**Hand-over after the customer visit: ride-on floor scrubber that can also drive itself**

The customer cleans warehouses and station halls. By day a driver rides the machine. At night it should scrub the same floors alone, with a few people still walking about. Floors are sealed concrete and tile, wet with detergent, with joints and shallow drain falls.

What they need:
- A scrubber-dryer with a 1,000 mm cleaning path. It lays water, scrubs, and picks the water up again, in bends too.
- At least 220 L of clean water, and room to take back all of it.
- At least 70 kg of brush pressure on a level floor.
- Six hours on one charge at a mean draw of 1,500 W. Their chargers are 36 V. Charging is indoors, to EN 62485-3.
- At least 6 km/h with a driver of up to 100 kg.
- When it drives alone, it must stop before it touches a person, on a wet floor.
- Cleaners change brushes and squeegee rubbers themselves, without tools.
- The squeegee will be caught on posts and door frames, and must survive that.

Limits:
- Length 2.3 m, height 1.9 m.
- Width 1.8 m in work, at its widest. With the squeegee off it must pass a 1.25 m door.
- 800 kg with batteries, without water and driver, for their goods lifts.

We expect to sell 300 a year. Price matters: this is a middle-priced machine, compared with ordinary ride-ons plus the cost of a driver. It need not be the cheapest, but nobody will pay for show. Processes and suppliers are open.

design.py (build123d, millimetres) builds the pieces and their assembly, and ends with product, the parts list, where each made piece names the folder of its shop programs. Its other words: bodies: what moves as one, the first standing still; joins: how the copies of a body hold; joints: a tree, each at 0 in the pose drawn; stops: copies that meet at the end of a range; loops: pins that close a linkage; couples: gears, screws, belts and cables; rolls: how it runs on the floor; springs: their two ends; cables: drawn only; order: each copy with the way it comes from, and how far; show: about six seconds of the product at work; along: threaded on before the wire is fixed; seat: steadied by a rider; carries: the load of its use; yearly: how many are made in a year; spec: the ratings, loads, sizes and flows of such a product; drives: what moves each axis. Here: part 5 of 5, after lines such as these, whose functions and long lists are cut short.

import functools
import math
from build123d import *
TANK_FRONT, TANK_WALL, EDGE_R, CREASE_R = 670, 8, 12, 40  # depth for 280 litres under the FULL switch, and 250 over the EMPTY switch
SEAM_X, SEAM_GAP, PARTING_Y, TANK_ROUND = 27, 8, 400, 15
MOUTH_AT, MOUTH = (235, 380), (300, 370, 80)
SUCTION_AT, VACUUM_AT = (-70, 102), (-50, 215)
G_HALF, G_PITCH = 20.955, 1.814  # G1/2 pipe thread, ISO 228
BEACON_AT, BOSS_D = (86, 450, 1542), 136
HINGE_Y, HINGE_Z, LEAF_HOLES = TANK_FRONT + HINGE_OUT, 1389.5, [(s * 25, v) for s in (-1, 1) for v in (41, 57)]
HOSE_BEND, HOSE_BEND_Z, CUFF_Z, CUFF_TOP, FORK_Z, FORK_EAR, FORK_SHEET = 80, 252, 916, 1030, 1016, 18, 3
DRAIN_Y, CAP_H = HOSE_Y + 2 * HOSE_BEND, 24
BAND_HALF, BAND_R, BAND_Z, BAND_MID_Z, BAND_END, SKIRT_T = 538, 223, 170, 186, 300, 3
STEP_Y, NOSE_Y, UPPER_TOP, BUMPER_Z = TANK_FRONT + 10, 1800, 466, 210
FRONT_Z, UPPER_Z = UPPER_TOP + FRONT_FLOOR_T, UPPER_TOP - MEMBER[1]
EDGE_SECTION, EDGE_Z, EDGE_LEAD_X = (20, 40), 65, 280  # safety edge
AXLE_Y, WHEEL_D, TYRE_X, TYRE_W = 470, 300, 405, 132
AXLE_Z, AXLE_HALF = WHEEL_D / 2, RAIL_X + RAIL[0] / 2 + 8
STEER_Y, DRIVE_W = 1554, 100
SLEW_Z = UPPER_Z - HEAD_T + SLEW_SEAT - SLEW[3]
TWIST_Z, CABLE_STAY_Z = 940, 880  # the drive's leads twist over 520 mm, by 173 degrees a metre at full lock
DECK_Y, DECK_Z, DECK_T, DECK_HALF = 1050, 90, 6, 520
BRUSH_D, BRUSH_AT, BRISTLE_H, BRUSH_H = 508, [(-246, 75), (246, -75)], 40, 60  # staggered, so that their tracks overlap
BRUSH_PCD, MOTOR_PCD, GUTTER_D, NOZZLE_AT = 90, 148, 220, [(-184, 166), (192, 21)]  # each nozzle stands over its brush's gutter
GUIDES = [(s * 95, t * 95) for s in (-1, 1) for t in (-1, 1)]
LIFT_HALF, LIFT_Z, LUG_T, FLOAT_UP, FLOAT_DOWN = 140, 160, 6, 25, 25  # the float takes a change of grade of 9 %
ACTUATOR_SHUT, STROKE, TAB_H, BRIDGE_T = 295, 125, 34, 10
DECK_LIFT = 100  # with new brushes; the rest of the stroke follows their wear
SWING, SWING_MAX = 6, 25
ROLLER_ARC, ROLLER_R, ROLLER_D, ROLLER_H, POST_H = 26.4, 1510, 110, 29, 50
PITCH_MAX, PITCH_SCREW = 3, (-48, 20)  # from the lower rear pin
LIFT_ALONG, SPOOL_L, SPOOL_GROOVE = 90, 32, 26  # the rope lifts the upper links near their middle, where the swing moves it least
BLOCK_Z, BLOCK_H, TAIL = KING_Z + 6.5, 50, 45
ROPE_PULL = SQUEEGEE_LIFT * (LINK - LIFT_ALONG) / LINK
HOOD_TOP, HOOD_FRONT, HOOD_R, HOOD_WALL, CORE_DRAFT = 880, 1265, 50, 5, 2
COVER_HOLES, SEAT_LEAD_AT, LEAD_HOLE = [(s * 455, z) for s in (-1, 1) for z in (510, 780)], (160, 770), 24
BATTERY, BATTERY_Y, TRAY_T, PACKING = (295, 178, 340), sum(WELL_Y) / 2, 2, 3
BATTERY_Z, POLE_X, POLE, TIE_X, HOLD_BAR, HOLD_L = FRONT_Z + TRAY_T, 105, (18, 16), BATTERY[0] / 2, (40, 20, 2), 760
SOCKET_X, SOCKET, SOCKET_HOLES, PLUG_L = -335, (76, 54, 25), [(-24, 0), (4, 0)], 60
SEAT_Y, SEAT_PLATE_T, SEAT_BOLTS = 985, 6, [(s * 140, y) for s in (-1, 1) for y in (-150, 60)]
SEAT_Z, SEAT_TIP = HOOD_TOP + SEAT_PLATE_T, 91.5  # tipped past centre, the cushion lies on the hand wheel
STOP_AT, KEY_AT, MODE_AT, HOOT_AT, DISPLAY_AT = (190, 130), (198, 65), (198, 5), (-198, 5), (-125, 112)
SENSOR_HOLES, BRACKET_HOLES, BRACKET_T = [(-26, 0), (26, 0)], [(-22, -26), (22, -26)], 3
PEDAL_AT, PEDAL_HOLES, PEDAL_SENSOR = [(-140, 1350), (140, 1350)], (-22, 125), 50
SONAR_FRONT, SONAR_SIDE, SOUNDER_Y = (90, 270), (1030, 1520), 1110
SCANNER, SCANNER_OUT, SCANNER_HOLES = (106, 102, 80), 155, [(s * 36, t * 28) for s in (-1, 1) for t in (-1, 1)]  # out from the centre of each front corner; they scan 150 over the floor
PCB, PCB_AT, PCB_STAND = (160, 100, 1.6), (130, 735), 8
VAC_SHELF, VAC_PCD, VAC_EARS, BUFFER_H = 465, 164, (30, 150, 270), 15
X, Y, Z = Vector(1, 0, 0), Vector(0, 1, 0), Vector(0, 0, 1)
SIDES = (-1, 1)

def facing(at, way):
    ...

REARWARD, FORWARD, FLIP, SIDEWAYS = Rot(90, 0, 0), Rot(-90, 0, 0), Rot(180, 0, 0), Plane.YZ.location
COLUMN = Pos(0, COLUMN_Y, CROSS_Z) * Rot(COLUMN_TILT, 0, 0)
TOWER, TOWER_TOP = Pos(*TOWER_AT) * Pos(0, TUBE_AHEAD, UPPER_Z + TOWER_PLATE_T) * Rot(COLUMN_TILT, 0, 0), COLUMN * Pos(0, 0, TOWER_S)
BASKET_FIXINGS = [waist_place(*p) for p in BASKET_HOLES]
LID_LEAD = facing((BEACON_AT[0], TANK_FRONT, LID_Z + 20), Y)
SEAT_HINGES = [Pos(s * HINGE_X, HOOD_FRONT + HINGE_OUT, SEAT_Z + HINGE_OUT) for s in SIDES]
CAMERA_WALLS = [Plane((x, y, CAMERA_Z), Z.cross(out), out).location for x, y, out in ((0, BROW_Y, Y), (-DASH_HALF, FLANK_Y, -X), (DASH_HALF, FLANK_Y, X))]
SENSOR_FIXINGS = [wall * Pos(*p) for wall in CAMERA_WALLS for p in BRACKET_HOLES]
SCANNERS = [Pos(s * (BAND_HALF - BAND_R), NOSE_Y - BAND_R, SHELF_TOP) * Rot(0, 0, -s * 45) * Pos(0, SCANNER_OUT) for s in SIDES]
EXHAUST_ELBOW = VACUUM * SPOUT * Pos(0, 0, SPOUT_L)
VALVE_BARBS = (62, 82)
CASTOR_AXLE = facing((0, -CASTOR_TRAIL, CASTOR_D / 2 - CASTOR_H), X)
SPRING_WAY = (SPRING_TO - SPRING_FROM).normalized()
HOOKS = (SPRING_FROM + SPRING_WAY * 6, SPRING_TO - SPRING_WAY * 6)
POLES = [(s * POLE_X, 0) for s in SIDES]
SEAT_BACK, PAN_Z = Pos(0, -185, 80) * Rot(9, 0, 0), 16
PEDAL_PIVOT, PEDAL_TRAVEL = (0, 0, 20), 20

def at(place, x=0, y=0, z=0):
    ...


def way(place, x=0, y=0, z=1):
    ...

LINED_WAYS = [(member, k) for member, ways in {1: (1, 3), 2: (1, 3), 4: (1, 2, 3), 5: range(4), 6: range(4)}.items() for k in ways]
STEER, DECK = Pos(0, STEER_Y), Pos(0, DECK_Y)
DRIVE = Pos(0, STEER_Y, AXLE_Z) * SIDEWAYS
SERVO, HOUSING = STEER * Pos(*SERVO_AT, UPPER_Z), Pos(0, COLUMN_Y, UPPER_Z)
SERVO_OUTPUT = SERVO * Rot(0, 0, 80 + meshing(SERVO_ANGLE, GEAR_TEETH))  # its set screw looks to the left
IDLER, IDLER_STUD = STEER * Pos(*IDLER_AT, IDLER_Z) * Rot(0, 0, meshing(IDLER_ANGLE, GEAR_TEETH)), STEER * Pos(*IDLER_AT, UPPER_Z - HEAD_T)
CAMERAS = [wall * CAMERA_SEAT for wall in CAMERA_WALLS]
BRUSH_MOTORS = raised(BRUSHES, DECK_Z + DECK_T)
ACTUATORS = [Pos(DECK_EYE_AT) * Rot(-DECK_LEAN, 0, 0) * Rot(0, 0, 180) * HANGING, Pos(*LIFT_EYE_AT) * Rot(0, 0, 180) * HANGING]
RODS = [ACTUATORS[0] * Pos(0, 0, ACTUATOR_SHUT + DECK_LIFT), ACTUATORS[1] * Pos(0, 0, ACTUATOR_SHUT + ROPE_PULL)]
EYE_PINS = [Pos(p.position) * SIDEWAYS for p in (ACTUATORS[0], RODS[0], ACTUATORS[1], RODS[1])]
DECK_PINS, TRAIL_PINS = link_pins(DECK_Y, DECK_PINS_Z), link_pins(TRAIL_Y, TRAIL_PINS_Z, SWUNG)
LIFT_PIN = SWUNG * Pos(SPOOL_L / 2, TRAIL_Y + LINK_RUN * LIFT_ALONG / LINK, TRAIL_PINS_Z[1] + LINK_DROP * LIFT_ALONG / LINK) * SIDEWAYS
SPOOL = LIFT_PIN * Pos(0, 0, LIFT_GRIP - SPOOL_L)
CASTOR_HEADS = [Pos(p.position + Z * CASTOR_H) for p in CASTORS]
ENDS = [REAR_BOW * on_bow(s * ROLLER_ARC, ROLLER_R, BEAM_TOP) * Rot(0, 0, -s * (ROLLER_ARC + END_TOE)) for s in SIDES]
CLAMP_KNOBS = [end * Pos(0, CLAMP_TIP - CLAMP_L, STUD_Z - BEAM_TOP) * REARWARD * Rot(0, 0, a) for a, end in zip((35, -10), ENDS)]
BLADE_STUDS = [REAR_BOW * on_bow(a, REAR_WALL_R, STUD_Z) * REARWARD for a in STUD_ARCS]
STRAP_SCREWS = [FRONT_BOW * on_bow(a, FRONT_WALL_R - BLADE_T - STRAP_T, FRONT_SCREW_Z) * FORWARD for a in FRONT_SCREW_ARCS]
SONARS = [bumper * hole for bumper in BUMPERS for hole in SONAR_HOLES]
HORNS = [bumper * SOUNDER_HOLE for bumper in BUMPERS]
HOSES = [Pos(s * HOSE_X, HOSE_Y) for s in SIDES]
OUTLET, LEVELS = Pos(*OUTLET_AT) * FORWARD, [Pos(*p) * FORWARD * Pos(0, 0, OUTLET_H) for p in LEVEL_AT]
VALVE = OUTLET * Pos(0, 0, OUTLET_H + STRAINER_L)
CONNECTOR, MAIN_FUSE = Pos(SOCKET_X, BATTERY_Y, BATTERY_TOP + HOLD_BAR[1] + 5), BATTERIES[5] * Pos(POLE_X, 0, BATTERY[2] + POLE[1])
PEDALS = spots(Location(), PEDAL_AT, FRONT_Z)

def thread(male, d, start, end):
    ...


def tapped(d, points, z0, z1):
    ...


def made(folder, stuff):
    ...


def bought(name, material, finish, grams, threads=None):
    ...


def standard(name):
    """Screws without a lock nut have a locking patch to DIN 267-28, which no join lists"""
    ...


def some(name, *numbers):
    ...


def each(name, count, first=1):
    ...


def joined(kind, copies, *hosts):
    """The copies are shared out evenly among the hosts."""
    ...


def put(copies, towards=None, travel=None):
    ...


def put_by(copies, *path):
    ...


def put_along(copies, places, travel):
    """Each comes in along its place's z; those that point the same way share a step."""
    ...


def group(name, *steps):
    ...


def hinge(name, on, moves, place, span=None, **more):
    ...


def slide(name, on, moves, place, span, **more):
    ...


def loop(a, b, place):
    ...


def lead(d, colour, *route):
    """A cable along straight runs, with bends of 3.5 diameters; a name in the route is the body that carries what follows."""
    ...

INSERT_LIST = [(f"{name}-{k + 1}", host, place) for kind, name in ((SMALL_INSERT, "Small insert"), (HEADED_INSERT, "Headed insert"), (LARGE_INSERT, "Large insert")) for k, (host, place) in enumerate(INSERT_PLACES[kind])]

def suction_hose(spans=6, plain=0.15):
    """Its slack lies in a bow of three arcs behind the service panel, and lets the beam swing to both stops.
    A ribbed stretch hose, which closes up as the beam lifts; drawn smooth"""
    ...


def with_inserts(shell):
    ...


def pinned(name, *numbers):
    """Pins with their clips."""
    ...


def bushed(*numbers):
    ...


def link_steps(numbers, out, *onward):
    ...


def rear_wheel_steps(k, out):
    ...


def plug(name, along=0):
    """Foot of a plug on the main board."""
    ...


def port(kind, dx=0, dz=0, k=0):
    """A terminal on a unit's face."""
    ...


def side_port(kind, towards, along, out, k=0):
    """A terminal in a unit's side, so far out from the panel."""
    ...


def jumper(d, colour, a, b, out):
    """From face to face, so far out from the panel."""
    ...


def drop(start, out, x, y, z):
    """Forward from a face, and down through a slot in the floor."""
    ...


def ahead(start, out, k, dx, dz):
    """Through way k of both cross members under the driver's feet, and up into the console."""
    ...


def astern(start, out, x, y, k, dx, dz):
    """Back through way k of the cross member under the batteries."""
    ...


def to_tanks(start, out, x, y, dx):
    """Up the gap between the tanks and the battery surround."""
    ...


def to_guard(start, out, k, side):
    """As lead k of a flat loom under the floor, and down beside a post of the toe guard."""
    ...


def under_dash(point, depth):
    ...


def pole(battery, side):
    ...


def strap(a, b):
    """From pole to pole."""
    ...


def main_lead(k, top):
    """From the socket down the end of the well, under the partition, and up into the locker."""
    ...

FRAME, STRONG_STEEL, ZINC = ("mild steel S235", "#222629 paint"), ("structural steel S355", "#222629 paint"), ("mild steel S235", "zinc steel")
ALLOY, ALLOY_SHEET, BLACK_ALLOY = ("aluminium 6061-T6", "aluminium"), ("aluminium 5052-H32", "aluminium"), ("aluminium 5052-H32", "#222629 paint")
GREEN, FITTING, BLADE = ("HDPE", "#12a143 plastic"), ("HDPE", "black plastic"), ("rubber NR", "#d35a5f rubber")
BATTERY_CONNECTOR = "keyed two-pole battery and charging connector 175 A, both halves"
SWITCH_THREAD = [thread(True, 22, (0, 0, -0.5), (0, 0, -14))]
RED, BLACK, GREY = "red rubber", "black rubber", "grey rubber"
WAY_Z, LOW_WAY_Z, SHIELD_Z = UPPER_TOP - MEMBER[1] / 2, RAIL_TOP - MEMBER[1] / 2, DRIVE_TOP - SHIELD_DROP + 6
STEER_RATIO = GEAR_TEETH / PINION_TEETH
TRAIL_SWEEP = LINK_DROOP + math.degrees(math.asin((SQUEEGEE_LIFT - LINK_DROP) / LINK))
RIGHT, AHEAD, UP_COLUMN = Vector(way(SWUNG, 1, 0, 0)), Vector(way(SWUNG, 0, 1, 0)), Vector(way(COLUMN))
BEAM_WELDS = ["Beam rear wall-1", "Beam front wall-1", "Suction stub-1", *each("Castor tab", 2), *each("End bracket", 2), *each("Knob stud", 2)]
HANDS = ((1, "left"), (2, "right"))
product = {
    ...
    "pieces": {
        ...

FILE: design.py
        "Strainer": bought("bowl strainer with shut-off cock G1/2", "PP", "grey plastic", 160, [thread(True, G_HALF, (0, 0, 0), (0, 0, -12)), thread(False, G_HALF, (0, 0, 80), (0, 0, 66))]),
        "Water valve": bought("solenoid water valve G1/2, 24 V 8 W, pulsed for 1.3 to 4.9 L/min", "brass", "brass", 380, [thread(True, G_HALF, (0, 0, 0), (0, 0, -12))]),
        "Level switch": bought("side-entry float level switch with EPDM seal, G1/2", "PP", "white plastic", 25, [thread(True, G_HALF, (0, 0, 0), (0, 0, -15))]),
        "Battery": bought("deep-cycle lead-acid battery 6 V 330 Ah", "lead in PP", "#5a2323 plastic", 44000, tapped(8, POLES, BATTERY[2] + POLE[1], BATTERY[2] + 2)),
        "Battery packing": bought("self-adhesive firm EPDM sponge strip 40 x 4, 2.5 m", "rubber EPDM", "black rubber", 200),
        "Hold-down bar": made("hold_down_bar", FRAME),
        "Tie rod": standard("ROD M8x390"),
        "Floor nut": bought("hexagon weld nut DIN 929 M8", "mild steel", "steel", 6, tapped(8, [(0, 0)], 0, 6.5)),
        "Tie nut": standard("ISO7040 M8"),
        "Battery socket": bought(BATTERY_CONNECTOR, "PC", "grey plastic", 150),
        "Battery plug": bought(BATTERY_CONNECTOR, "PC", "grey plastic", 170),
        "Socket screw": standard("ISO7380 M6x30"),
        "Electrics panel": made("electrics_panel", ALLOY_SHEET),
        "Foot screw": standard("ISO4762 M6x16"),
        "Traction controller": bought("traction motor controller 36 V 150 A with precharge, brake output, encoder input and CAN", "aluminium", "aluminium", 1500),
        "Navigation computer": bought("fanless industrial computer 24 V 40 W with wake-on-CAN, Ethernet and inertial unit", "aluminium", "dark grey paint", 1600),
        "Converter": bought("DC-DC converter 36 V to 24 V 15 A", "aluminium", "aluminium", 600),
        "Contactor": bought("DC contactor 48 V 150 A with mirror contact, coil 24 V 7 W", "PA6-GF30 V0", "black plastic", 380),
        "Main fuse": bought("sealed battery terminal fuse 150 A 58 V, M8", "PA6-GF30 V0", "red plastic", 60, [thread(True, 8, (0, 0, 0), (0, 0, -10))]),
        "Safety relay": bought("configurable safety relay 24 V 5 W, PL e, for stop button, safety edge, two scanners and mode switch, with speed monitor, six contacts and feedback loop", "PA6-GF30 V0", "yellow plastic", 420),
        "Fuse block": bought("covered fuse block 58 V with two feeds and six fuses: 40, 40, 25, 15, 15 and 5 A", "PA6-GF30 V0", "black plastic", 240),
        "Busbar": bought("covered negative busbar 250 A", "copper in PA6", "blue plastic", 220),
        "Unit screw": standard("ISO4762 M5x10"),
        "Standoff": bought("hexagon standoff M3 x 8, male and female", "brass", "brass", 2, [thread(True, 3, (0, 0, 0), (0, 0, -6))] + tapped(3, [(0, 0)], PCB_STAND, PCB_STAND - 6)),
        "Main board": made("main_board", ("FR4", "green")),
        "Board screw": standard("ISO4762 M3x6"),
        "Battery surround": made("battery_surround", GREEN),
        "Body washer": bought("thick washer DIN 7349 M8, 8.4 x 21 x 4", "stainless steel", "stainless steel", 9),
        "Body bolt": standard("ISO4017 M8x25"),
        "Electrics cover": made("electrics_cover", BLACK_ALLOY),
        "Cover washer": bought("thick washer DIN 7349 M6, 6.4 x 17 x 3", "stainless steel", "stainless steel", 5),
        "Cover screw": standard("ISO7380 M6x16"),
        "Seat plate": made("seat_plate", BLACK_ALLOY),
        "Plate grommet": bought("grommet 24 x 20", "rubber EPDM", "black rubber", 3),
        "Plate screw": standard("ISO7380 M6x10"),
        "Seat pan": bought("industrial vehicle seat with seat switch", "steel", "black paint", 5000, tapped(8, SEAT_BOLTS, 0, 18)),

        "Seat cushion": bought("industrial vehicle seat with seat switch", "polyurethane and vinyl", "#202124 plastic", 2800),
        "Seat bolt": standard("ISO4017 M8x20"),
        "Console": made("console", GREEN),
        "Dash plate": made("dash_plate", BLACK_ALLOY),
        "Dash screw": standard("ISO7380 M6x12"),
        "Display": bought("touch display 7 inch 24 V 6 W, CAN", "PC", "#1d2c3d plastic", 450),
        "Display screw": standard("ISO7380 M5x16"),
        "Display nut": standard("ISO7040 M5"),
        "Trim screw": standard("ISO7380 M5x10"),
        "Stop button": bought("one-piece mushroom emergency stop for a 22 mm hole, two NC contacts 10 A", "PA6", "red plastic", 56, SWITCH_THREAD),
        "Key switch": bought("one-piece ignition key switch for a 22 mm hole, off and on, two poles, 10 A", "zinc", "chrome", 70, SWITCH_THREAD),
        "Mode switch": bought("selector switch 22 mm, 3 positions (reverse, forward, automatic), with two positive-opening contacts", "PA6", "grey plastic", 45, SWITCH_THREAD),
        "Horn button": bought("one-piece push button for a 22 mm hole, one NO contact", "PA6", "black plastic", 35, SWITCH_THREAD),
        "Switch nut": bought("fixing ring M22 x 1.5", "PA6", "grey plastic", 4, tapped(22, [(0, 0)], 0, 6)),
        "Pedal base": bought("floor pedal with Hall sensor and return spring", "steel", "black paint", 450),
        "Pedal treadle": bought("floor pedal with Hall sensor and return spring", "PA6-GF30", "dark grey plastic", 130),
        "Pedal screw": standard("ISO4762 M6x12"),
        "Floor mat": made("floor_mat", ("rubber NBR", "dark grey rubber")),
        "Safety scanner": bought("safety laser scanner IEC 61496 type 3, PL d, 275 degrees, protective field 3 m, 24 V 4 W, two safety outputs, scan data by Ethernet", "aluminium", "yellow paint", 670, tapped(5, SCANNER_HOLES, 0, 12)),
        "Scanner screw": standard("ISO7380 M5x16"),
        "Camera bracket": made("camera_bracket", BLACK_ALLOY),
        "Depth camera": bought("stereo depth camera 87 x 58 degrees, USB, 3 W", "aluminium", "dark grey paint", 120, tapped(5, SENSOR_HOLES, 0, 10)),
        "Safety edge": bought("self-adhesive safety edge 20 x 40 with contact strip, 1.7 m", "rubber EPDM", "black rubber", 800),
        "Sonar": bought("ultrasonic sensor 30 to 4500 mm, 24 V, bus type, barrel M22 x 1.5", "PBT", "grey plastic", 20, SWITCH_THREAD),
        "Horn": bought("sealed piezo sounder 24 V 2 W, 100 dB, barrel M22 x 1.5", "PBT", "black plastic", 40, SWITCH_THREAD),
    },
    "bodies": {
        "frame": ["Tank floor-1"],
        "steering fork": ["Fork plate-1", "Steering gear-1", "Steering bearing inner-1", "Drive motor-1", "Drive brake-1", "Drive encoder-1", "Cable shield-1", *each("Shield screw", 2), *each("Gear screw", 12), *each("Drive bolt", 4)],
        "drive wheel": ["Drive rim-1", "Drive tyre-1"],
        "servo pinion": ["Steering output-1", "Pinion-2", "Key-2", "Set screw-2", "End washer-11", "End screw-11"],
        "idler": ["Idler-1", "Pivot bush-5"],
        "pinion shaft": ["Pinion shaft-1", "Pinion-1", "Joint yoke-1", "Shaft circlip-1", "End washer-10", "End screw-10", *some("Key", 1, 4), *some("Set screw", 1, 3)],
        "cross": ["Joint cross-1"],
        "column": ["Column shaft-1", "Joint yoke-2", "Hand wheel-1", "Wheel screw-1", "Column ring-1", *some("Set screw", 4, 5), *some("Key", 3, 5)],
        "deck actuator": ["Actuator-1"],
        "deck rod": ["Actuator rod-1"],
        "lower deck links": bushed(1, 2),
        "upper deck links": bushed(3, 4),
        "yoke": ["Lift yoke-1", "Actuator tab-2", *each("Guide bush", 4), *pinned("Deck pin", 3, 4), *pinned("Actuator pin", 2)],
        "deck": ["Deck plate-1", *each("Guide post", 4), *each("Post screw", 4), *each("Deck spring", 4), *each("Brush motor", 2), *each("Motor bolt", 8), *each("Nozzle", 2),
                 *each("Side blade", 2), *each("Side strap", 2), *each("Blade knob", 6, 7), *each("End washer", 4, 4), *each("End screw", 4, 4)],
        "lift rod": ["Squeegee actuator rod-1", *pinned("Actuator pin", 4)],
        "swing arm": ["Swing block-1", "Spring post-2", *each("Swing cheek", 2), *some("Pivot bush", 3, 4), *pinned("Trail pin", 1, 2)],
        "lower trail links": bushed(5, 6),
        "upper trail links": bushed(7, 8),
        "lift pin": [*pinned("Lift pin", 1), "Rope spool-1"],
        "link head": [*each("Head cheek", 2), "Head bridge-1", *pinned("Trail pin", 3, 4)],
        "squeegee": ["Carrier-1", "Beam top-1", "Channel roof-1", *BEAM_WELDS, "Rear blade-1", "Rear strap-1", "Front blade-1", "Front strap-1", "Suction cuff-1",
                     *each("Carrier ear", 2), "Pitch screw-1", *each("Roller post", 2), *each("End cheek", 2), *each("Blade stud", 4), *each("Clamp knob", 2), *each("Blade knob", 6), *each("Squeegee knob", 2),
                     *each("Castor stem", 2), *each("Castor nut", 2), *each("Castor collar", 2), *each("Castor knob", 2), *some("End washer", 8, 9), *some("End screw", 8, 9)],
        "lid": ["Lid-1", "Beacon base-1", "Beacon lens-1", *each("Beacon washer", 3), *each("Beacon screw", 3), *each("Hinge flap", 2), *each("Hinge screw", 8, 9), *[copy for copy, host, _ in INSERT_LIST if host == "Lid-1"]],
        "seat": ["Seat plate-1", "Seat pan-1", "Seat cushion-1", *each("Seat bolt", 4), *each("Hinge flap", 2, 3), *each("Plate screw", 8)],
        **{f"{hand} {body}": copies for k, hand in HANDS for body, copies in {
            "wheel": [f"Rear rim-{k}", f"Rear tyre-{k}", *some("Wheel bearing outer", k, k + 2)],
            "brush": [f"Brush shaft-{k}", f"Brush hub-{k}", f"Brush-{k}", f"Key-{k + 5}", f"End washer-{k + 1}", f"End screw-{k + 1}", *each("Brush magnet", 3, 3 * k - 2), *each("Drive pin", 3, 3 * k - 2)],
            "castor": [f"Castor fork-{k}"], "castor wheel": [f"Castor wheel-{k}"], "roller": [f"Bumper roller-{k}"], "pedal": [f"Pedal treadle-{k}"]}.items()},
    },
    "joins": [
        # MIG welds of the frame, the tower, the yoke and the squeegee's linkage
        *[[member, rail, "weld"] for member in each("Cross member", 2) + ["Tank floor-1"] for rail in each("Lower rail", 2)],
        *[[member, rail, "weld"] for member in each("Cross member", 5, 3) + ["Front floor-1"] for rail in each("Upper rail", 2)],
        *joined("weld", each("Step post", 4), *each("Lower rail", 2)), *joined("weld", each("Step post", 4), *each("Upper rail", 2)),
        *joined("weld", each("Axle post", 2), *each("Lower rail", 2)),
        *joined("weld", [*each("Axle post", 2), *each("Stub axle", 2), "King pin-1"], "Axle beam-1"),
        *joined("weld", [*each("Corner band", 2), *each("Groove back", 2), "Middle band-1", "Actuator mast-1"], "Tank floor-1"), *joined("weld", each("Weld nut", 7, 9), "Vacuum bracket-1"),
        *joined("weld", [*each("Bumper", 2), *each("Step", 2), *each("Floor nut", 2), *each("Weld nut", 8), "Actuator bridge-1", "Battery tray-1"], "Front floor-1"), ["Actuator stay-1", "Actuator mast-1", "weld"],
        *joined("weld", [*each("Guard post", 2), "Toe guard-1"], "Guard shelf-1"), *joined("weld", each("Guard post", 2), *each("Upper rail", 2)), ["Exhaust hanger-1", "Lower rail-2", "weld"],
        *[[bearer, host, "weld"] for bearer in each("Bridge bearer", 2) for host in (*some("Cross member", 4, 5), "Front floor-1")],
        [*each("Bumper", 2), "weld"], *joined("weld", each("Step", 2), *each("Bumper", 2)), *joined("weld", each("Weld nut", 2, 16), "Hold-down bar-1"),
        *joined("weld", some("Cross member", 6, 7) + each("Steering stop", 2), "Head plate-1"), *joined("weld", each("Deck hanger", 2), "Cross member-5"),
        *joined("weld", each("Actuator tab", 2), "Actuator bridge-1", "Lift yoke-1"), *joined("weld", each("Spring post", 2), "Cross member-2", "Swing block-1"),
        *joined("weld", ["Tower foot-1", "Tower head-1", "Cable stay-1"], "Tower tube-1"), *joined("weld", each("Swing cheek", 2), "Swing block-1"),
        *joined("weld", each("Head cheek", 2), "Head bridge-1"), *joined("weld", each("Carrier ear", 2), "Carrier-1"),
        # TIG and stud welds of the beam
        *joined("weld", BEAM_WELDS, "Beam top-1"), *joined("weld", each("Blade stud", 4), "Beam rear wall-1"),
        *joined("weld", BEAM_WELDS[:3], "Channel roof-1"),
        *joined("weld", each("Roller post", 2), *each("End bracket", 2)), *joined("weld", each("End cheek", 2), *each("End bracket", 2)),
        # spin and hot-gas welds of the tanks' ports
        *joined("weld", ["Drain spigot-1", "Outlet boss-2", "Inlet pipe-1", "Standpipe-1"], "Recovery tank-1"), *joined("weld", ["Drain spigot-2", *some("Outlet boss", 1, 3)], "Solution tank-1"),
        *[[copy, host, "press"] for copy, host, _ in INSERT_LIST],
        *joined("press", each("Drive pin", 6), *each("Brush hub", 2)), *joined("magnet", each("Brush magnet", 6), *each("Brush", 2)), ["Safety edge-1", "Toe guard-1", "glue"],
        *joined("press", each("Mouth seal", 2), "Recovery tank-1", "Solution tank-1"),
        *joined("press", ["Inlet elbow-1", "Float cage-1"], "Inlet pipe-1", "Standpipe-1"), *joined("press", ["Standpipe-1", "Vacuum motor-1"], "Vacuum sleeve-1"),
        *joined("press", ["Cooling duct-1", "Exhaust elbow-1"], "Vacuum motor-1"), *joined("press", ["Exhaust elbow-1", "Exhaust hose-1"], "Exhaust pipe-1"), ["Exhaust grommet-1", "Tank floor-1", "press"],
        *joined("clamp", each("Exhaust clamp", 2), "Exhaust elbow-1"), ["Exhaust clamp-3", "Exhaust hose-1", "clamp"],
        *joined("press", each("Drain spigot", 2), *each("Drain hose", 2)), *joined("press", each("Drain cap", 2), *each("Drain hose", 2)), *joined("clamp", each("Hose clamp", 2), *each("Drain hose", 2)),
        *joined("press", each("Suction cuff", 2), "Suction stub-1", "Inlet pipe-1"), ["Floor mat-1", "Front floor-1", "glue"], ["Battery packing-1", "Battery tray-1", "glue"],
        *joined("press", each("Link bush", 16), *each("Link", 8)), *joined("press", each("Guide bush", 4), "Lift yoke-1"),
        *joined("press", each("Pivot bush", 4), "Column housing-1", "Swing block-1"), ["Pivot bush-5", "Idler-1", "press"],
        *joined("press", some("Wheel bearing outer", 1, 3, 2, 4), *each("Rear rim", 2)),
        *[[copy, f"Cross member-{member}", "press"] for copy, (member, _) in zip(each("Grommet", 15), LINED_WAYS)], ["Plate grommet-5", "Electrics cover-1", "press"],
        *joined("press", each("Loom grommet", 3) + each("Plate grommet", 4), "Front floor-1"), *joined("press", ["Hose grommet-1", "Actuator grommet-1"], "Tank floor-1"),
    ],
    "joints": [
        hinge("steering", "frame", "steering fork", STEER * Pos(0, 0, SLEW_Z), [-90, 90]),
        hinge("traction", "steering fork", "drive wheel", DRIVE * FLIP),
        hinge("servo pinion", "frame", "servo pinion", SERVO),
        hinge("idler", "frame", "idler", IDLER),
        hinge("pinion shaft", "frame", "pinion shaft", HOUSING),
        hinge("cross", "pinion shaft", "cross", Pos(COLUMN.position) * SIDEWAYS),
        hinge("hand wheel", "frame", "column", TOWER_TOP),
        # The board lowers the deck until the brush drivers report on CAN that the bristles touch, then 25 mm further by the actuator's potentiometer: 785 N, in the middle of the float.
        # It so follows 25 mm of wear; without their report it stops at the place for new brushes
        slide("deck lift", "deck actuator", "deck rod", RODS[0] * FLIP, [DECK_LIFT - STROKE, DECK_LIFT]),
        hinge("deck actuator", "frame", "deck actuator", EYE_PINS[0]),
        hinge("lower deck links", "frame", "lower deck links", DECK_PINS[0]),
        hinge("upper deck links", "frame", "upper deck links", DECK_PINS[1]),
        hinge("yoke", "lower deck links", "yoke", DECK_PINS[2]),
        # The deck also rocks 2 degrees on its springs
        slide("deck float", "yoke", "deck", DECK * Pos(0, 0, LIFT_Z), [-FLOAT_DOWN, FLOAT_UP], after={"deck lift": DECK_LIFT / 2}),
        hinge("squeegee swing", "frame", "swing arm", Pos(0, AXLE_Y, BLOCK_Z), [-SWING_MAX - SWING, SWING_MAX - SWING]),
        # The taut rope centres the beam as it lifts. In work the rod runs out 44 further, to its end switch set at 80, and the slack lets the beam float and swing to both stops
        # From there the blades leave the floor in 1.3 s and are up in 2.3; reversing waits for the potentiometer
        slide("squeegee lift", "frame", "lift rod", RODS[1] * FLIP, [0, ROPE_PULL], after={"squeegee swing": -SWING}),
        hinge("lower trail links", "swing arm", "lower trail links", TRAIL_PINS[0] * FLIP),
        hinge("upper trail links", "swing arm", "upper trail links", TRAIL_PINS[1] * FLIP),
        hinge("lift pin", "upper trail links", "lift pin", LIFT_PIN),
        hinge("link head", "lower trail links", "link head", TRAIL_PINS[2]),
        hinge("squeegee pitch", "link head", "squeegee", TRAIL_PINS[2], [-PITCH_MAX, PITCH_MAX], holds_by=["Pitch screw-1", "Head cheek-1"], after={"squeegee swing": -SWING, "squeegee lift": ROPE_PULL / 2}),
        hinge("lid", "frame", "lid", Pos(0, HINGE_Y, HINGE_Z) * SIDEWAYS * FLIP, [0, 90], holds_by=["Hinge leaf-1", "Hinge flap-1"]),
        hinge("seat", "frame", "seat", SEAT_HINGES[0] * SIDEWAYS * FLIP, [0, SEAT_TIP], holds_by=["Hinge leaf-3", "Hinge flap-3"]),
        *[joint for k, hand in HANDS for joint in (
            hinge(f"{hand} wheel", "frame", f"{hand} wheel", Pos(SIDES[k - 1] * (TYRE_X + TYRE_W / 2), AXLE_Y, AXLE_Z) * SIDEWAYS * FLIP),
            hinge(f"{hand} brush", "deck", f"{hand} brush", BRUSH_MOTORS[k - 1]),
            hinge(f"{hand} castor", "squeegee", f"{hand} castor", CASTOR_HEADS[k - 1]),
            hinge(f"{hand} castor wheel", f"{hand} castor", f"{hand} castor wheel", CASTOR_HEADS[k - 1] * CASTOR_AXLE * FLIP),
            hinge(f"{hand} roller", "squeegee", f"{hand} roller", ENDS[k - 1] * Pos(0, 0, POST_H / 2)),
            hinge(f"{hand} pedal", "frame", f"{hand} pedal", PEDALS[k - 1] * facing(PEDAL_PIVOT, -X), [0, PEDAL_TRAVEL], holds_by=[f"Pedal base-{k}", f"Pedal treadle-{k}"]))],
    ],
    "loops": [loop("cross", "column", COLUMN * FORWARD * Pos(0, 0, 17)), loop("upper deck links", "yoke", DECK_PINS[3]), loop("deck rod", "yoke", EYE_PINS[1]), loop("upper trail links", "link head", TRAIL_PINS[3])],
    "couples": [
        {"follows": "servo pinion", "drive": "steering", "ratio": -STEER_RATIO, "between": ["Pinion-2", "Steering gear-1"]},
        {"follows": "idler", "drive": "steering", "ratio": -STEER_RATIO, "between": ["Idler-1", "Steering gear-1"]},
        {"follows": "pinion shaft", "drive": "idler", "ratio": -1, "between": ["Pinion-1", "Idler-1"]},
        {"follows": "upper trail links", "drive": "squeegee lift", "ratio": TRAIL_SWEEP / ROPE_PULL, "cable": True},
    ],
    "stops": [
        *[{"joint": "steering", "at": s * 90, "between": ["Fork plate-1", stop]} for s, stop in zip(SIDES, each("Steering stop", 2))],
        {"joint": "squeegee swing", "at": SWING_MAX - SWING, "between": ["Swing cheek-2", "Axle beam-1"]},
        {"joint": "squeegee swing", "at": -SWING_MAX - SWING, "between": ["Swing cheek-1", "Axle beam-1"]},
        {"joint": "lid", "at": 90, "between": ["Hinge flap-1", "Hinge leaf-1"]},
        {"joint": "seat", "at": 0, "between": ["Seat plate-1", "Battery surround-1"]},
        {"joint": "seat", "at": SEAT_TIP, "between": ["Seat cushion-1", "Hand wheel-1"]},
        {"joint": "deck float", "at": FLOAT_UP, "between": ["Guide post-1", "Lift yoke-1"]},
        {"joint": "deck float", "at": -FLOAT_DOWN, "between": ["End washer-4", "Guide bush-1"]},
    ],
    "springs": [{"copy": "Centring spring-1", "from": ["swing arm", list(HOOKS[0])], "to": ["frame", list(HOOKS[1])]},
                *[{"copy": copy, "from": ["deck", at(DECK, *p, DECK_Z + DECK_T)], "to": ["yoke", at(DECK, *p, LIFT_Z)]} for copy, p in zip(each("Deck spring", 4), GUIDES)]],
    "rolls": {"along": [0, 1, 0], "driven_by": "traction",
              "wheels": [["traction", "Drive tyre-1"], *[[f"{hand} {joint}", f"{piece}-{k}"] for k, hand in HANDS for joint, piece in (("wheel", "Rear tyre"), ("castor wheel", "Castor wheel"))]]},
    "drives": [
        {"joint": "traction", "by": ["Drive motor-1", "Drive rim-1"], "rated": 100, "peak": 260, "speed": 750, "brake": True},  # 4.8 N m at 3000 rpm, 24:1; 7 km/h
        {"joint": "steering", "by": ["Steering motor-1", "Steering output-1"], "rated": 95, "peak": 150, "speed": 60},
        *[{"joint": f"{hand} brush", "by": [f"Brush motor-{k}", f"Brush shaft-{k}"], "rated": 21, "peak": 40, "speed": 1800} for k, hand in HANDS],
        {"joint": "deck lift", "by": ["Actuator-1", "Actuator rod-1"], "rated": 2200, "peak": 2200, "speed": 12, "brake": True},
        {"joint": "squeegee lift", "by": ["Squeegee actuator-1", "Squeegee actuator rod-1"], "rated": 750, "peak": 750, "speed": 35, "brake": True},  # the same motor, geared faster; weight and suction ask 450 N
    ],
    "carries": [{"on": ["Seat cushion-1"], "newtons": 1000}, {"on": ["Solution tank-1"], "newtons": 2450}, {"on": ["Recovery tank-1"], "newtons": 2750}],
    # 36 V rail: six 6 V 330 Ah blocks, 150 A fuse on the plus pole, battery plug, two main contactors in series; 120 A with all motors at their rating.
    #   Traction controller (150 A): hub motor 42 A, 110 A peak; its encoder; both pedals; the brake, through the safety relay.
    #   Fuse block, behind the contactors: 40 A for each brush motor (26 A; its own driver takes its speed and reports its current on CAN, allows 50 A for 2 s, then trips);
    #   25 A vacuum contactor, 16 A; 15 A steering servo, 5 A, with its own driver on CAN.
    #   Ahead of them: 15 A converter; 5 A through the key's second pole for the traction controller's logic, brake output and precharge.
    # 24 V rail: converter, limited to 15 A.
    #   Main board: J1 supply, J2 CAN, J4 and J5 bridges for the actuators (3 A each), J8 their potentiometers, J6 contactor coils and the brush drivers' enable,
    #   J7 valve, beacon and horns, J3 key, safety relay, horn button, mode, seat and level switches. The key's first pole feeds the board, the safety relay and the scanners.
    #   Computer: both scanners' data, three cameras, display, sonar bus.
    # Stop: the safety relay reads both contacts of the stop button and the safety edge. It has one contact for each main coil, one for the board's coils and bridges,
    #   one for the traction controller's enable, and one in each core of the brake's lead, and closes only if both mirror contacts show the contactors open.
    #   A stop or the key so drops every drive and the brake's coil without firmware, and the spring closes the brake.
    # Driverless: the mode switch makes the relay read both scanners and the encoder's second channel too. The machine runs forward only, at 0.5 m/s; the relay trips at 0.6.
    #   It picks the fields by speed: 1.5 m beyond nose and flanks to 0.6 m/s, 0.3 m to 0.3 m/s.
    #   With 0.25 s of delay and 0.3 m/s2 on a soapy floor the machine stops in 0.75 and 0.23 m.
    # The horns sound at the button, pulse in reverse and in driverless turns, and warn for 2 s before each driverless start.
    # A motor's or sensor's cores are drawn as one cable, without its plugs, pole boots and ties
    "cables": [
        *[strap(pole(a, s), pole(b, t)) for a, s, b, t in ((2, -1, 1, 1), (1, -1, 0, 1), (0, -1, 3, -1), (3, 1, 4, -1), (4, 1, 5, -1))],
        *[lead(10, colour, start, (start.X, BATTERY_Y + s * 28, start.Z + rise), *[at(CONNECTOR, SOCKET[0] / 2 + PLUG_L + x, s * 16, SOCKET[2] / 2) for x in (480, 0)])
          for colour, s, start, rise in ((RED, 1, Vector(at(MAIN_FUSE, 0, -13, 20)), 0), (BLACK, -1, pole(2, 1) + Y * POLE[0] / 2, 10))],  # the pack's ends to its plug
        lead(10, RED, *main_lead(1, 715), side_port("contactor", -X, -20, 43)),
        lead(10, BLACK, *main_lead(0, 675), port("busbar", -45) + Y * 43, port("busbar", -45)),
        lead(10, RED, side_port("contactor", X, 0, 30), side_port("contactor", -X, 0, 30, 1)),
        lead(10, RED, side_port("contactor", -Z, 0, 43, 1), side_port("controller", Z, 3, 43)), lead(10, BLACK, side_port("busbar", -Z, -40, 25), side_port("controller", Z, 65, 25)),
        lead(10, RED, side_port("contactor", X, 10, 28, 1), side_port("fuse block", -X, 0, 28)), jumper(8, RED, port("contactor", 0, 28), port("fuse block", -45, 26), 88),  # the fuse block's feeds
        lead(6, RED, side_port("fuse block", X, 0, 28), side_port("contactor", -X, 10, 28, 2)),  # vacuum contactor
        *[lead(4, RED, *ahead(start, out, 1, dx, 0), (dx, 1505, 800 - dx), (KEY_AT[0] - 20, 1508, 860 - dx), *under_dash((KEY_AT[0] + dx / 2.4, KEY_AT[1]), 47))
          for start, out, dx in ((port("fuse block", -45, -20), 100, 11), (port("controller", 40, 60), 92, -11))],  # to the key, and back to the traction controller
        jumper(6, GREY, port("controller", 0, 55), port("relay", -26, -10), 105),  # brake output, enable, and the encoder's second channel
        jumper(5, RED, port("fuse block", 45, 28), port("converter", -30, 40), 106), jumper(5, BLACK, port("busbar", 48, -2), port("converter", -30, -36), 106),
        jumper(6, RED, port("converter", -50, 20), plug("J1"), 96), lead(5, RED, side_port("converter", -Z, 0, 25), side_port("computer", Z, 32, 25)),  # 24 V
        jumper(4, GREY, plug("J2"), port("computer", -60, 55), 88), jumper(4, GREY, port("computer", -85, 45), port("controller", 75, 55), 112),  # CAN
        jumper(4, GREY, plug("J3", -22), port("relay", 12, 20), 78), jumper(4, GREY, plug("J6", 8), port("relay", 12, -10), 78),  # safety relay
        *[jumper(4, GREY, port("relay", -12, dz), port("contactor", 0, dz, k), 98) for k, dz in ((0, 4), (1, 16))],  # main coils and mirror contacts
        jumper(4, GREY, plug("J6", -8), port("contactor", 14, -28, 2), 86),  # vacuum coil
        jumper(4, GREY, plug("J6"), port("fuse block", 45, -10), 112),  # brush enable, to the motors' cables
        lead(6, BLACK, side_port("busbar", Z, 0, 25), side_port("fuse block", -Z, 0, 25)), jumper(6, BLACK, port("busbar", 28, 6), port("contactor", -14, -8, 2), 84),  # motor returns
        lead(12, BLACK, side_port("controller", X, -20, 25), (-120, 1172, 550), (-120, 1172, WAY_Z - 6), (-120, 1312, WAY_Z - 6), (-65, 1398, WAY_Z - 6), (-65, 1466, WAY_Z - 6), (-40, 1541, WAY_Z - 6),
             (-40, 1541, 730), (-96, 1540, 820), (-96, 1540, TWIST_Z), (-8, STEER_Y, TWIST_Z), "steering fork", (-8, STEER_Y, SHIELD_Z), (-145, STEER_Y, SHIELD_Z), (-145, STEER_Y, 190), (-96, STEER_Y, 190)),  # hub motor
        *[lead(6, GREY, *start, (dx - 85, 1177, WAY_Z + 7), (dx - 65, 1235, WAY_Z + 7), (dx - 65, 1472, WAY_Z + 7), (dx - 16, 1522, WAY_Z + 7), (dx - 16, 1522, TWIST_Z + dx),
               (14, STEER_Y + dx, TWIST_Z + dx), "steering fork", (14, STEER_Y + dx, SHIELD_Z), (x, STEER_Y + dx, SHIELD_Z), (x, STEER_Y + dx, z)) for start, dx, x, z in (
            ([side_port("relay", -Z, -24, 30), (-24, 1177, 672), (-81, 1177, 672)], 4, 125, 208),  # brake
            ([side_port("controller", X, 6, 30), (-89, 1177, 576)], -4, 152, 176))],  # encoder
        lead(10, BLACK, *drop(port("fuse block", -8, -22), 76, -170, 1215, 400), "deck", (-170, 1240, 260), (-246, 1240, 260), (-246, 1185, 260)),  # left brush
        lead(4, GREY, *drop(port("controller", 75, -12), 72, -172, 1202, 400), "deck", (-172, 1222, 280), (-246, 1222, 280), (-246, 1185, 280)),  # its CAN
        lead(10, BLACK, port("fuse block", 14, -22), (-156, 1243, 723), (-156, 1243, 645), (218, 1246, 620), (218, 1240, 540), (168, 1218, 495), (168, 1218, 400), "deck", (200, 1170, 260), (246, 1100, 260), (246, 1035, 260)),  # right brush
        lead(4, GREY, *drop(plug("J2", 4), 42, 164, 1200, 400), "deck", (196, 1160, 280), (246, 1090, 280), (246, 1035, 280)),  # its CAN
        lead(8, BLACK, side_port("contactor", -Z, -16, 18, 2), (-84, 1165, 660), (-104, 1166, 560), (-104, 1166, WAY_Z), (-65, 950, WAY_Z), (-65, 790, WAY_Z), (-65, 790, LOW_WAY_Z), (-65, 215, LOW_WAY_Z), (-65, 215, VAC_SHELF - 100)),  # vacuum motor
        *[lead(d, colour, *ahead(start, out, 0, dx, 7), at(SERVO, 3 * dx, 0, 334), at(SERVO, 3 * dx, 0, 220))
          for d, colour, start, out, dx in ((7, BLACK, port("fuse block", 26, -4), 66, -4), (4, GREY, port("controller", 75, 35), 80, 5))],  # steering servo and its CAN
        *[lead(d, colour, start, start + Y * out, (70, 1210, z), "deck actuator", (26, 1210, z))
          for d, colour, start, out, z in ((5, BLACK, plug("J4"), 50, 555), (4, GREY, plug("J8", 6), 58, 545))],  # deck actuator and its potentiometer
        *[lead(d, colour, *astern(start, out, x, 1166, 3, 9, dz), (124, 790 - dz, WAY_Z + dz), *[(*p, LOW_WAY_Z + dz) for p in ((124, 790 - dz), (124, 278), (106 - dz, 246))],
               at(ACTUATORS[1], -23, dz - 46, 40 + dz), at(ACTUATORS[1], -23, -26, 40 + dz))
          for d, colour, start, out, x, dz in ((5, BLACK, plug("J5"), 26, 124, -3), (4, GREY, plug("J8", -6), 20, 132, 3))],  # squeegee actuator and its potentiometer
        lead(4, BLACK, *astern(plug("J7", 8), 26, 140, 1166, 3, 0, 8), (115, 775, WAY_Z + 8), (300, 802, 390), at(VALVE, -68, -30, 43), at(VALVE, -40, -30, 28), at(VALVE, -16, -30, 28)),  # water valve
        lead(4, GREY, *astern(plug("J3", -10), 30, 132, 1172, 3, -4, -8), (111, 750, WAY_Z - 8), at(LEVELS[1], z=70), at(LEVELS[1], z=8)),  # solution level
        lead(4, GREY, *to_tanks(plug("J3", -4), 36, 148, 1180, -4), (-250, TANK_FRONT + 8, 1150), at(LEVELS[0], z=31), at(LEVELS[0], z=8)),  # recovery level
        lead(5, BLACK, *to_tanks(plug("J7"), 34, 158, 1174, 4), (SEAM_X + 4, TANK_FRONT + 4, 1290), (BEACON_AT[0], TANK_FRONT + 40, 1350), "lid", at(LID_LEAD, z=36), (*BEACON_AT[:2], LID_LEAD.position.Z), BEACON_AT),
        lead(4, GREY, plug("J3", 2), *[(SEAT_LEAD_AT[0], HOOD_FRONT + y, SEAT_LEAD_AT[1]) for y in (-20, 30)], (SEAT_LEAD_AT[0] - 90, HOOD_FRONT + 24, 840),
             "seat", (100, HOOD_FRONT + 22, SEAT_Z + 6), (100, SEAT_Y + 170, SEAT_Z + 6), (100, SEAT_Y + 150, SEAT_Z + PAN_Z)),  # seat switch, across the hinges' axis
        *[lead(5, GREY, *ahead(start, out, 2, 7, dz), (p[0], 1536 - dz, 860), *under_dash(p, 47))
          for start, out, dz, p in ((port("relay", 0, -22), 78, -7, STOP_AT), (plug("J3", -16), 52, 0, KEY_AT), (plug("J3", 14), 62, 7, MODE_AT))],
        lead(4, GREY, *ahead(port("relay", 26, -22), 70, 3, 8, 4), (52, 1540, 790), (MODE_AT[0] - 8, 1534, 870), *under_dash((MODE_AT[0] - 5, MODE_AT[1]), 47)),  # the mode switch's safety contacts
        lead(4, GREY, *ahead(plug("J3", -13), 44, 3, -8, 4), (0, 1600, 790), (HOOT_AT[0], 1560, 870), *under_dash(HOOT_AT, 47)),  # horn button
        lead(4, BLACK, *drop(plug("J7", -6), 42, 168, 1188, 376), (300, 1150, 376), at(HORNS[1], z=-90), at(HORNS[1], z=-22)),
        lead(4, BLACK, *drop(plug("J7", -10), 86, -152, 1222, 392), (-324, 1232, 392), (-324, SOUNDER_Y, 392), at(HORNS[0], z=-90), at(HORNS[0], z=-22)),
        *[lead(5, GREY, *ahead(port("computer", -80, z), out, 2, dx, dz), *onward) for z, out, dx, dz, onward in (
            (30, 80, -7, 7, [(-20, 1500, 790), (-150, 1510, 860), *under_dash(DISPLAY_AT, 30)]),
            (20, 87, 0, -7, [(38, 1700, 840), at(CAMERAS[0], z=-65), at(CAMERAS[0])]),
            (10, 94, -7, -7, [(28, 1700, 800), (-200, 1680, 900), at(CAMERAS[1], z=-65), at(CAMERAS[1])]),
            (0, 101, 0, 0, [(50, 1545, 820), (230, 1560, 930), at(CAMERAS[2], z=-65), at(CAMERAS[2])]))],  # display and cameras
        *[lead(5, GREY, *to_guard(start, out, k, SIDES[n]), at(SCANNERS[n], -SIDES[n] * x, -90, 20), at(SCANNERS[n], -SIDES[n] * x, -65, 20)) for k, (start, out, n, x) in enumerate((
            (port("relay", -20, -26), 86, 0, 12), (port("computer", -80, -36), 94, 0, 22), (port("relay", 14, -26), 100, 1, 12), (port("computer", -80, -12), 80, 1, 22)))],  # each scanner's safety outputs and data
        lead(5, GREY, *to_guard(port("relay", -12, -22), 92, 4, 1), (EDGE_LEAD_X, 1660, EDGE_Z), (EDGE_LEAD_X, NOSE_Y - SKIRT_T, EDGE_Z)),  # safety edge
        *[lead(4, GREY, *route, (route[-1][0], 1305, WAY_Z - 7), (route[-1][0], 1350, UPPER_Z), (x, y + PEDAL_SENSOR, UPPER_Z), (x, y + PEDAL_SENSOR, FRONT_Z)) for (x, y), route in zip(PEDAL_AT, (
            drop(port("controller", 75, 10), 80, -106, 1210, WAY_Z - 7),
            [port("controller", 75, -45), (-200, 1259, 525), (115, 1259, 520), (115, 1215, 490), (115, 1215, WAY_Z - 7)]))],
        lead(4, GREY, *drop(port("computer", -80, -24), 80, 150, 1200, 385), (300, 1140, 385), at(SONARS[6], z=-100), at(SONARS[6], z=-22)),  # sonar bus
        *[lead(4, GREY, *[at(SONARS[n], z=z) for n, z in ((a, -22), (a, -back), (b, -back), (b, -22))]) for a, b, back in ((6, 7, 142), (7, 5, 45), (5, 4, 45), (4, 0, 45), (0, 1, 45), (1, 3, 45), (3, 2, 142))],
        # water hoses, suction hose, lift rope, and the caps' tethers
        *[lead(14, "clear", at(VALVE, -28, 0, barb), (s * 170, *at(VALVE, z=barb)[1:]), (s * 170, y, 200), "deck", at(DECK, s * 167, brush[1], 200), at(DECK, *nozzle, 200), at(DECK, *nozzle, 124))
          for s, barb, y, brush, nozzle in zip(SIDES, VALVE_BARBS, (910, 850), BRUSH_AT, NOZZLE_AT)],
        suction_hose(),
        lead(3, "stainless steel", "lift rod", at(RODS[1], z=5), "upper trail links", at(SPOOL, 0, 9, SPOOL_GROOVE)),  # its two swaged loops aren't drawn
        *[lead(4, BLACK, *[at(hose, -s * x, 0, CUFF_TOP + z) for x, z in ((4, CAP_H + 2), (25, CAP_H + 2), (50, 38), (76, 30), (76, -10), (35, -20))]) for s, hose in zip(SIDES, HOSES)],
    ],
    "order": [
        # the welded frame
        put("Axle beam-1"), put("Stub axle-1", -X, 80), put("Stub axle-2", X, 80), put(["King pin-1", *each("Axle post", 2)], Z, 80),
        put(each("Lower rail", 2), Z, 50), put(each("Cross member", 2), Z, 100), put(["Spring post-1", "Exhaust hanger-1"], -Z, 30), put(["Tank floor-1", *each("Step post", 4)], Z, 50),
        put(each("Upper rail", 2), Z, 50), put(each("Cross member", 5, 3), Z, 100), put(["Head plate-1", *each("Deck hanger", 2), *each("Bridge bearer", 2), *each("Guard post", 2)], -Z, 70),
        group("front floor", put("Front floor-1"), put(each("Floor nut", 2) + each("Weld nut", 8), -Z, 20)), put("@front floor", Z, 50),
        group("bridge", put("Actuator bridge-1"), put("Actuator tab-1", -Z, 140)), put("@bridge", Z, 50),
        put(["Actuator mast-1", "Battery tray-1"], Z, 50), put([*each("Corner band", 2), "Middle band-1", "Bumper-1"], -Z, 50), put("Bumper-2", X, 50), put(each("Step", 2), -Z, 260),
        group("toe guard", put("Guard shelf-1"), put("Toe guard-1", Z, 70)), put("@toe guard", -Z, 50),
        put(each("Groove back", 2) + each("Steering stop", 2), -Z, 150), put("Actuator stay-1", X, 60), put_by(each("Grommet", 15), -Y * 47, -Z * 450),
        put([*each("Loom grommet", 3), *each("Plate grommet", 4), "Hose grommet-1", "Actuator grommet-1", "Exhaust grommet-1"], -Z, 20), *rear_wheel_steps(1, -X), *rear_wheel_steps(2, X),
        # steering and hub drive
        put(["Steering bearing outer-1", "Steering bearing inner-1"], -Z, 200), put(each("Bearing screw", 12), -Z, 40),
        group("servo", put(["Steering motor-1", "Steering output-1"]), put("Key-2", way(SERVO_OUTPUT, 1, 0, 0), 15)), put("@servo", Z, 150), put(each("Servo screw", 4), Z, 30),
        put("Pinion-2", -Z, 60), put("Set screw-2", way(SERVO_OUTPUT, 0, 1, 0), 20), put("End washer-11", -Z, 20), put("End screw-11", -Z, 30),
        group("idler", put("Idler-1"), put("Pivot bush-5", -Z, 30)), group("idler stud", put("Idler stud-1"), put("@idler", -Z, 35), put("Idler circlip-1", -Z, 10)), put("@idler stud", -Z, 60), put("Idler bolt-1", Z, 35),
        group("housing", put("Column housing-1"), put("Pivot bush-1", -Z, 30), put("Pivot bush-2", Z, 30)),
        put("@housing", Z, 100), put(each("Housing screw", 4), Z, 30),
        group("pinion shaft", put("Pinion shaft-1"), put("Key-1", X, 15), put("Pinion-1", -Z, 50), put("End washer-10", -Z, 20), put("End screw-10", -Z, 30), put("Set screw-1", Y, 20)),
        put("@pinion shaft", -Z, 280), put("Shaft circlip-1", Z, 40), put("Key-4", X, 15),
        put("Steering gear-1", -Z, 180), put("Fork plate-1", -Z, 140), put(each("Gear screw", 12), -Z, 70), put("Cable shield-1", -Z, 30), put(each("Shield screw", 2), -Z, 20),
        put(["Drive motor-1", "Drive rim-1", "Drive tyre-1", "Drive brake-1", "Drive encoder-1"], -Z, 140), put(each("Drive bolt", 4), -Z, 40),
        group("tower", put("Tower foot-1"), put("Tower tube-1", Z, 30), put("Tower head-1", UP_COLUMN, 30), put("Cable stay-1", -X, 20)), put("@tower", Z, 100), put(each("Tower bolt", 4), Z, 30),
        put([*each("Joint yoke", 2), "Joint cross-1"], Z, 50), put_by("Set screw-3", -Y * 36, Z * 100, -Y * 250),
        group("column", put("Column shaft-1"), put("Key-3", way(COLUMN, 0, 1, 0), 15)), put("@column", UP_COLUMN, 650), put("Set screw-4", -X, 20),
        put(["Column bearing-1", "Column ring-1"], UP_COLUMN, 110), put(each("Column bolt", 2), UP_COLUMN, 30), put("Set screw-5", way(COLUMN, 0, 1, 0), 20),
        # brush deck
        group("yoke", put("Lift yoke-1"), put("Actuator tab-2", Z, 30), put(each("Guide bush", 4), Z, 30)),

        group("deck", put("Deck plate-1"), put(each("Guide post", 4) + each("Nozzle", 2), Z, 30), put(each("Post screw", 4), -Z, 30), put(each("Deck spring", 4), Z, 100),
              put("@yoke", Z, 60), put(each("End washer", 4, 4), Z, 20), put(each("End screw", 4, 4), Z, 30), put(some("Deck pin", 3, 4), X, 320),
              *[put([f"Brush motor-{k}", f"Brush shaft-{k}"], Z, 300) for k in (1, 2)], put(each("Motor bolt", 8), -Z, 30), put(some("Key", 6, 7), X, 15),
              *[step for k in (1, 2) for step in (group(f"hub {k}", put(f"Brush hub-{k}"), put(each("Drive pin", 3, 3 * k - 2) + each("Brush magnet", 3, 3 * k - 2), -Z, 30)), put(f"@hub {k}", -Z, 45))],
              put(some("End washer", 2, 3), -Z, 20), put(some("End screw", 2, 3), -Z, 30),
              *[step for k, out in ((1, -X), (2, X)) for step in (put(f"Side blade-{k}", out, 20), put(f"Side strap-{k}", out, 20), put(each("Blade knob", 3, 3 * k + 4), out, 30))],
              put(each("Brush", 2), -Z, 70)),
        put(["Actuator-1", "Actuator rod-1"], way(ACTUATORS[0]), 400), put_by("Actuator pin-1", X * 34, Y * 60, Z * 100), put(some("Deck pin", 1, 2), X, 320),
        put("@deck", -Z, 200), *link_steps((1, 3), 20, Y * 352), *link_steps((2, 4), 20, Y * 250, X * 50),
        put_by("Actuator pin-2", X * 38, Y * 190, -Z * 220), put(each("Link clip", 8), -Z, 18), put(each("Actuator clip", 4), -Z, 11),
        # swing arm and service bay
        group("swing arm", put("Swing block-1"), put("Swing cheek-1", -RIGHT, 20), put("Swing cheek-2", RIGHT, 20), put("Spring post-2", Z, 20), put("Pivot bush-3", -Z, 30), put("Pivot bush-4", Z, 30)),
        put_by("@swing arm", Z * 60, -Y * 10, X * 100, -Z * 56, -Y * 110, -Z * 260),
        *[put_by(copy, Z * 25, X * 80, -Y * 70, -Z * 280) for copy in ("End washer-1", "End screw-1")], put_by("Centring spring-1", SPRING_WAY.cross(Z) * 50, -Z * 260),
        put_by(["Squeegee actuator-1", "Squeegee actuator rod-1"], -Z * 25, X * 34, Z * 420), put(some("Actuator pin", 3, 4), X, 40), put(each("Actuator clip", 4, 5), -Z, 11),
        group("vacuum", put("Vacuum bracket-1"), put(each("Weld nut", 3, 9), -Z, 10), put(each("Weld nut", 4, 12), Z, 10),
              put(each("Buffer", 3), Z, 20), put("Vacuum motor-1", Z, 150), put(each("Vacuum screw", 3), Z, 90), put("Vacuum sleeve-1", Z, 40), put("Cooling duct-1", -Z, 70),
              put("Exhaust clamp-1", way(EXHAUST_ELBOW), 30)),
        put_by("@vacuum", Z * 2, -Y * 340), put(each("Bracket screw", 4), -Z, 20),
        put("Exhaust elbow-1", way(EXHAUST_ELBOW), 60), put("Exhaust clamp-2", -Z, 25), put("Exhaust pipe-1", -Z, 30),
        put_by("Exhaust clamp-3", -Z * 30, -Y * 250), put("Exhaust hose-1", -Z, 200),
        # tanks
        group("recovery tank", *with_inserts("Recovery tank-1"), put(["Drain spigot-1", "Inlet pipe-1", "Standpipe-1"], -Z, 950),
              *[put_by(copy, Z * lift, (-MOUTH_AT[0] + 30 - x, MOUTH_AT[1] - y, 0), Z * 260) for copy, lift, (x, y) in (("Inlet elbow-1", 26, SUCTION_AT), (["Float cage-1", "Float ball-1"], 21, VACUUM_AT))],
              put("Outlet boss-2", Y, 20), put("Mouth seal-1", Z, 20)),
        group("solution tank", *with_inserts("Solution tank-1"), put("Drain spigot-2", -Z, 20), put(some("Outlet boss", 1, 3), Y, 20), put("Mouth seal-2", Z, 20)),
        put("@solution tank", Z, 500), put("@recovery tank", Z, 1150), put(each("Body washer", 8), -Z, 20), put(each("Tank bolt", 8), -Z, 30),
        put("Suction cuff-2", -Z, 45), put_by("Level switch-2", Y * 75, -Z * 130, -Y * 120, -Z * 260),
        put_by("Strainer-1", Y * 60, X * 160), put_by("Water valve-1", Y * 13, X * 160),
        # electrics, batteries, seat
        group("electrics", put("Electrics panel-1"), put(["Traction controller-1", "Navigation computer-1", "Converter-1", "Safety relay-1", "Fuse block-1", "Busbar-1", *each("Contactor", 3), *each("Standoff", 6)], Y, 30),
              put(each("Unit screw", 18), Y, 70), put("Main board-1", Y, 70), put(each("Board screw", 6), Y, 20)),
        put("@electrics", Z, 200), put(each("Foot screw", 4), Z, 20), put("Battery packing-1", Z, 60), *[put(battery, Z, 420) for battery in each("Battery", 6)],
        group("hold-down", put("Hold-down bar-1"), put(each("Weld nut", 2, 16), Z, 10), put(["Battery socket-1", "Battery plug-1"], Z, 20), put(each("Socket screw", 2), Z, 35)),
        put(["@hold-down", "Main fuse-1"], Z, 50), put(each("Tie rod", 2), Z, 400),
        put(each("Tie nut", 2), Z, 20), group("surround", *with_inserts("Battery surround-1")), put("@surround", Z, 1000), put("Level switch-1", Y, 80),
        *[put_by(each(name, 2, first + k), -Z * 300, out * 100) for name, first in (("Body washer", 9), ("Body bolt", 1)) for k, out in ((0, -X), (2, X))],
        group("cover", put("Electrics cover-1"), put("Plate grommet-5", Y, 15)), put("@cover", Y, 30), put(each("Cover washer", 4), Y, 10), put(each("Cover screw", 4), Y, 25),
        group("seat", put("Seat plate-1"), put(["Seat pan-1", "Seat cushion-1"], Z, 30), put(each("Seat bolt", 4), -Z, 30)), put("@seat", Z, 550),
        *[put([f"Hinge leaf-{k}", f"Hinge flap-{k}"], Y, 80) for k in (3, 4)], put(each("Hinge screw", 8, 17), Y, 25), put(each("Plate screw", 8), Z, 20), put("Floor mat-1", Z, 30),
        *[put([f"Pedal base-{k}", f"Pedal treadle-{k}"], Z, 30) for k in (1, 2)], put(each("Pedal screw", 4), Z, 20), *put_along(each("Sonar", 8) + each("Horn", 2), SONARS + HORNS, 30),
        *[put_by(nut, way(place, z=-24), -Z * 160, way(place, z=80)) for nut, place in zip(each("Switch nut", 10, 5), SONARS + HORNS)],
        *[put_by(f"Safety scanner-{k}", Z * 10, X * s * -165, -Y * 110, -Z * 220) for k, s in enumerate(SIDES, 1)], put(each("Scanner screw", 8), -Z, 25), put("Safety edge-1", -Z, 50),
        # console
        *[group(f"camera {k}", put(f"Camera bracket-{k}"), put(f"Depth camera-{k}", way(camera), 20), put(each("Trim screw", 2, 2 * k - 1), way(camera, z=-1), 15)) for k, camera in enumerate(CAMERAS, 1)],
        group("console", *with_inserts("Console-1"), *put_along([f"@camera {k}" for k in (1, 2, 3)], CAMERA_WALLS, 30), *put_along(each("Dash screw", 6), SENSOR_FIXINGS, 20)),
        put("@console", UP_COLUMN, 900), put(each("Body washer", 4, 13), -Z, 20), put(each("Body bolt", 4, 5), -Z, 30),
        group("dash", put("Dash plate-1"), put(["Display-1", "Stop button-1", "Key switch-1", "Mode switch-1", "Horn button-1"], UP_COLUMN, 60), put(each("Switch nut", 4), -UP_COLUMN, 60), put(each("Display screw", 2), UP_COLUMN, 20), put(each("Display nut", 2), -UP_COLUMN, 20)),
        put("@dash", UP_COLUMN, 160), put(each("Cover washer", 4, 5), UP_COLUMN, 10), put(each("Cover screw", 4, 5), UP_COLUMN, 30),
        put("Key-5", way(COLUMN, 0, 1, 0), 15), put("Hand wheel-1", UP_COLUMN, 60), put("Wheel screw-1", UP_COLUMN, 40),
        # lid and rear fittings
        group("lid", *with_inserts("Lid-1"), put(["Beacon base-1", "Beacon lens-1"], Z, 20), put(each("Beacon washer", 3), Z, 10), put(each("Beacon screw", 3), Z, 25)),
        put("@lid", Z, 40), *[put([f"Hinge leaf-{k}", f"Hinge flap-{k}"], Y, 20) for k in (1, 2)], put(each("Hinge screw", 16), Y, 25),
        put(["Service panel-1", *each("Hose fork", 2)], -Y, 80), put(each("Panel washer", 4), -Y, 30), put(each("Panel screw", 4) + each("Fork screw", 2), -Y, 30),
        *[step for k in (1, 2) for step in (group(f"drain {k}", put(f"Drain hose-{k}"), put(f"Hose clamp-{k}", Z, 40)), put_by(f"@drain {k}", -Z * 90, -Y * 260))],
        put(each("Drain cap", 2), Z, 25), put(each("Tether screw", 2), Z, 12), put("Basket-1", -Y, 60), *put_along(each("Basket screw", 4), BASKET_FIXINGS, 40),
        # trailing links and the squeegee beam
        group("carrier", put("Carrier-1"), put(each("Carrier ear", 2), Z, 30)),
        group("link head", put("Head bridge-1"), put("Head cheek-1", -RIGHT, 20), put("Head cheek-2", RIGHT, 20), put("@carrier", -Z, 70),
              put(some("Trail pin", 3, 4), RIGHT, 80), put("Pitch screw-1", -RIGHT, 25)),
        put(some("Trail pin", 1, 2), RIGHT, 80), *link_steps((5, 7), 20), put("@link head", RIGHT, 30), *link_steps((6, 8), 140), put(each("Link clip", 8, 9), -Z, 14),
        group("lift pin", put("Lift pin-1"), put("Rope spool-1", RIGHT, 45), put("Link clip-18", -Z, 18)), put("@lift pin", RIGHT, 90), put("Link clip-17", -Z, 18),
        group("beam", put("Beam top-1"), put(BEAM_WELDS[:2], -Z, 30), put("Channel roof-1", -Z, 30), put(BEAM_WELDS[2:], Z, 70),
              put(each("Roller post", 2), Z, 20), put(each("End cheek", 2), -Z, 70), *put_along(each("Blade stud", 4), BLADE_STUDS, 15),
              put_by("Rear blade-1", -AHEAD * 10, -Z * 80), put_by("Rear strap-1", -AHEAD * 7, -Z * 80), *put_along(each("Clamp knob", 2), CLAMP_KNOBS, 30),
              put("Front blade-1", AHEAD, 20), put("Front strap-1", AHEAD, 20), *put_along(each("Blade knob", 6), STRAP_SCREWS, 20),
              put(each("Bumper roller", 2), Z, 50), put(some("End washer", 8, 9), Z, 10), put(some("End screw", 8, 9), Z, 25),
              *[step for k in (1, 2) for step in (group(f"castor {k}", put([f"Castor stem-{k}", f"Castor fork-{k}", f"Castor wheel-{k}"]), put(f"Castor nut-{k}", Z, 80)), put(f"@castor {k}", -Z, 90))],
              put(each("Castor collar", 2), Z, 70), put(each("Castor knob", 2), Z, 60), put("Suction cuff-1", Z, 50)),
        put("@beam", -AHEAD, 300), put(each("Squeegee knob", 2), Z, 22),
    ],
    "show": [
        {"move": {"left brush": 1080, "right brush": -1080, "traction": 150, "squeegee swing": -SWING}, "seconds": 1.5, "steady": True},
        {"move": {"left brush": 2160, "right brush": -2160, "traction": 240, "steering": 50, "squeegee swing": -SWING_MAX}, "seconds": 1.5, "steady": True},
        {"move": {"left brush": 3240, "right brush": -3240, "traction": 330, "steering": -50, "squeegee swing": SWING_MAX - 2 * SWING}, "seconds": 1.5, "steady": True},
        {"move": {"left brush": 3600, "right brush": -3600, "traction": 360, "steering": 0, "squeegee swing": -SWING}, "seconds": 0.8},
        {"move": {"deck lift": DECK_LIFT, "squeegee lift": ROPE_PULL}, "seconds": 1.2},
        {"move": {"traction": 180}, "seconds": 1},
    ],
    "spec": {"size": [None, 2000, None], "grams": 712000, "volts": 36, "watts": 1500, "run_hours": 6,
             "flows": [{"of": "water", "bar": 0.1, "in": at(OUTLET, z=-4), "out": at(VALVE, -26, 0, VALVE_BARBS[0]), "bore": 6}]},
}
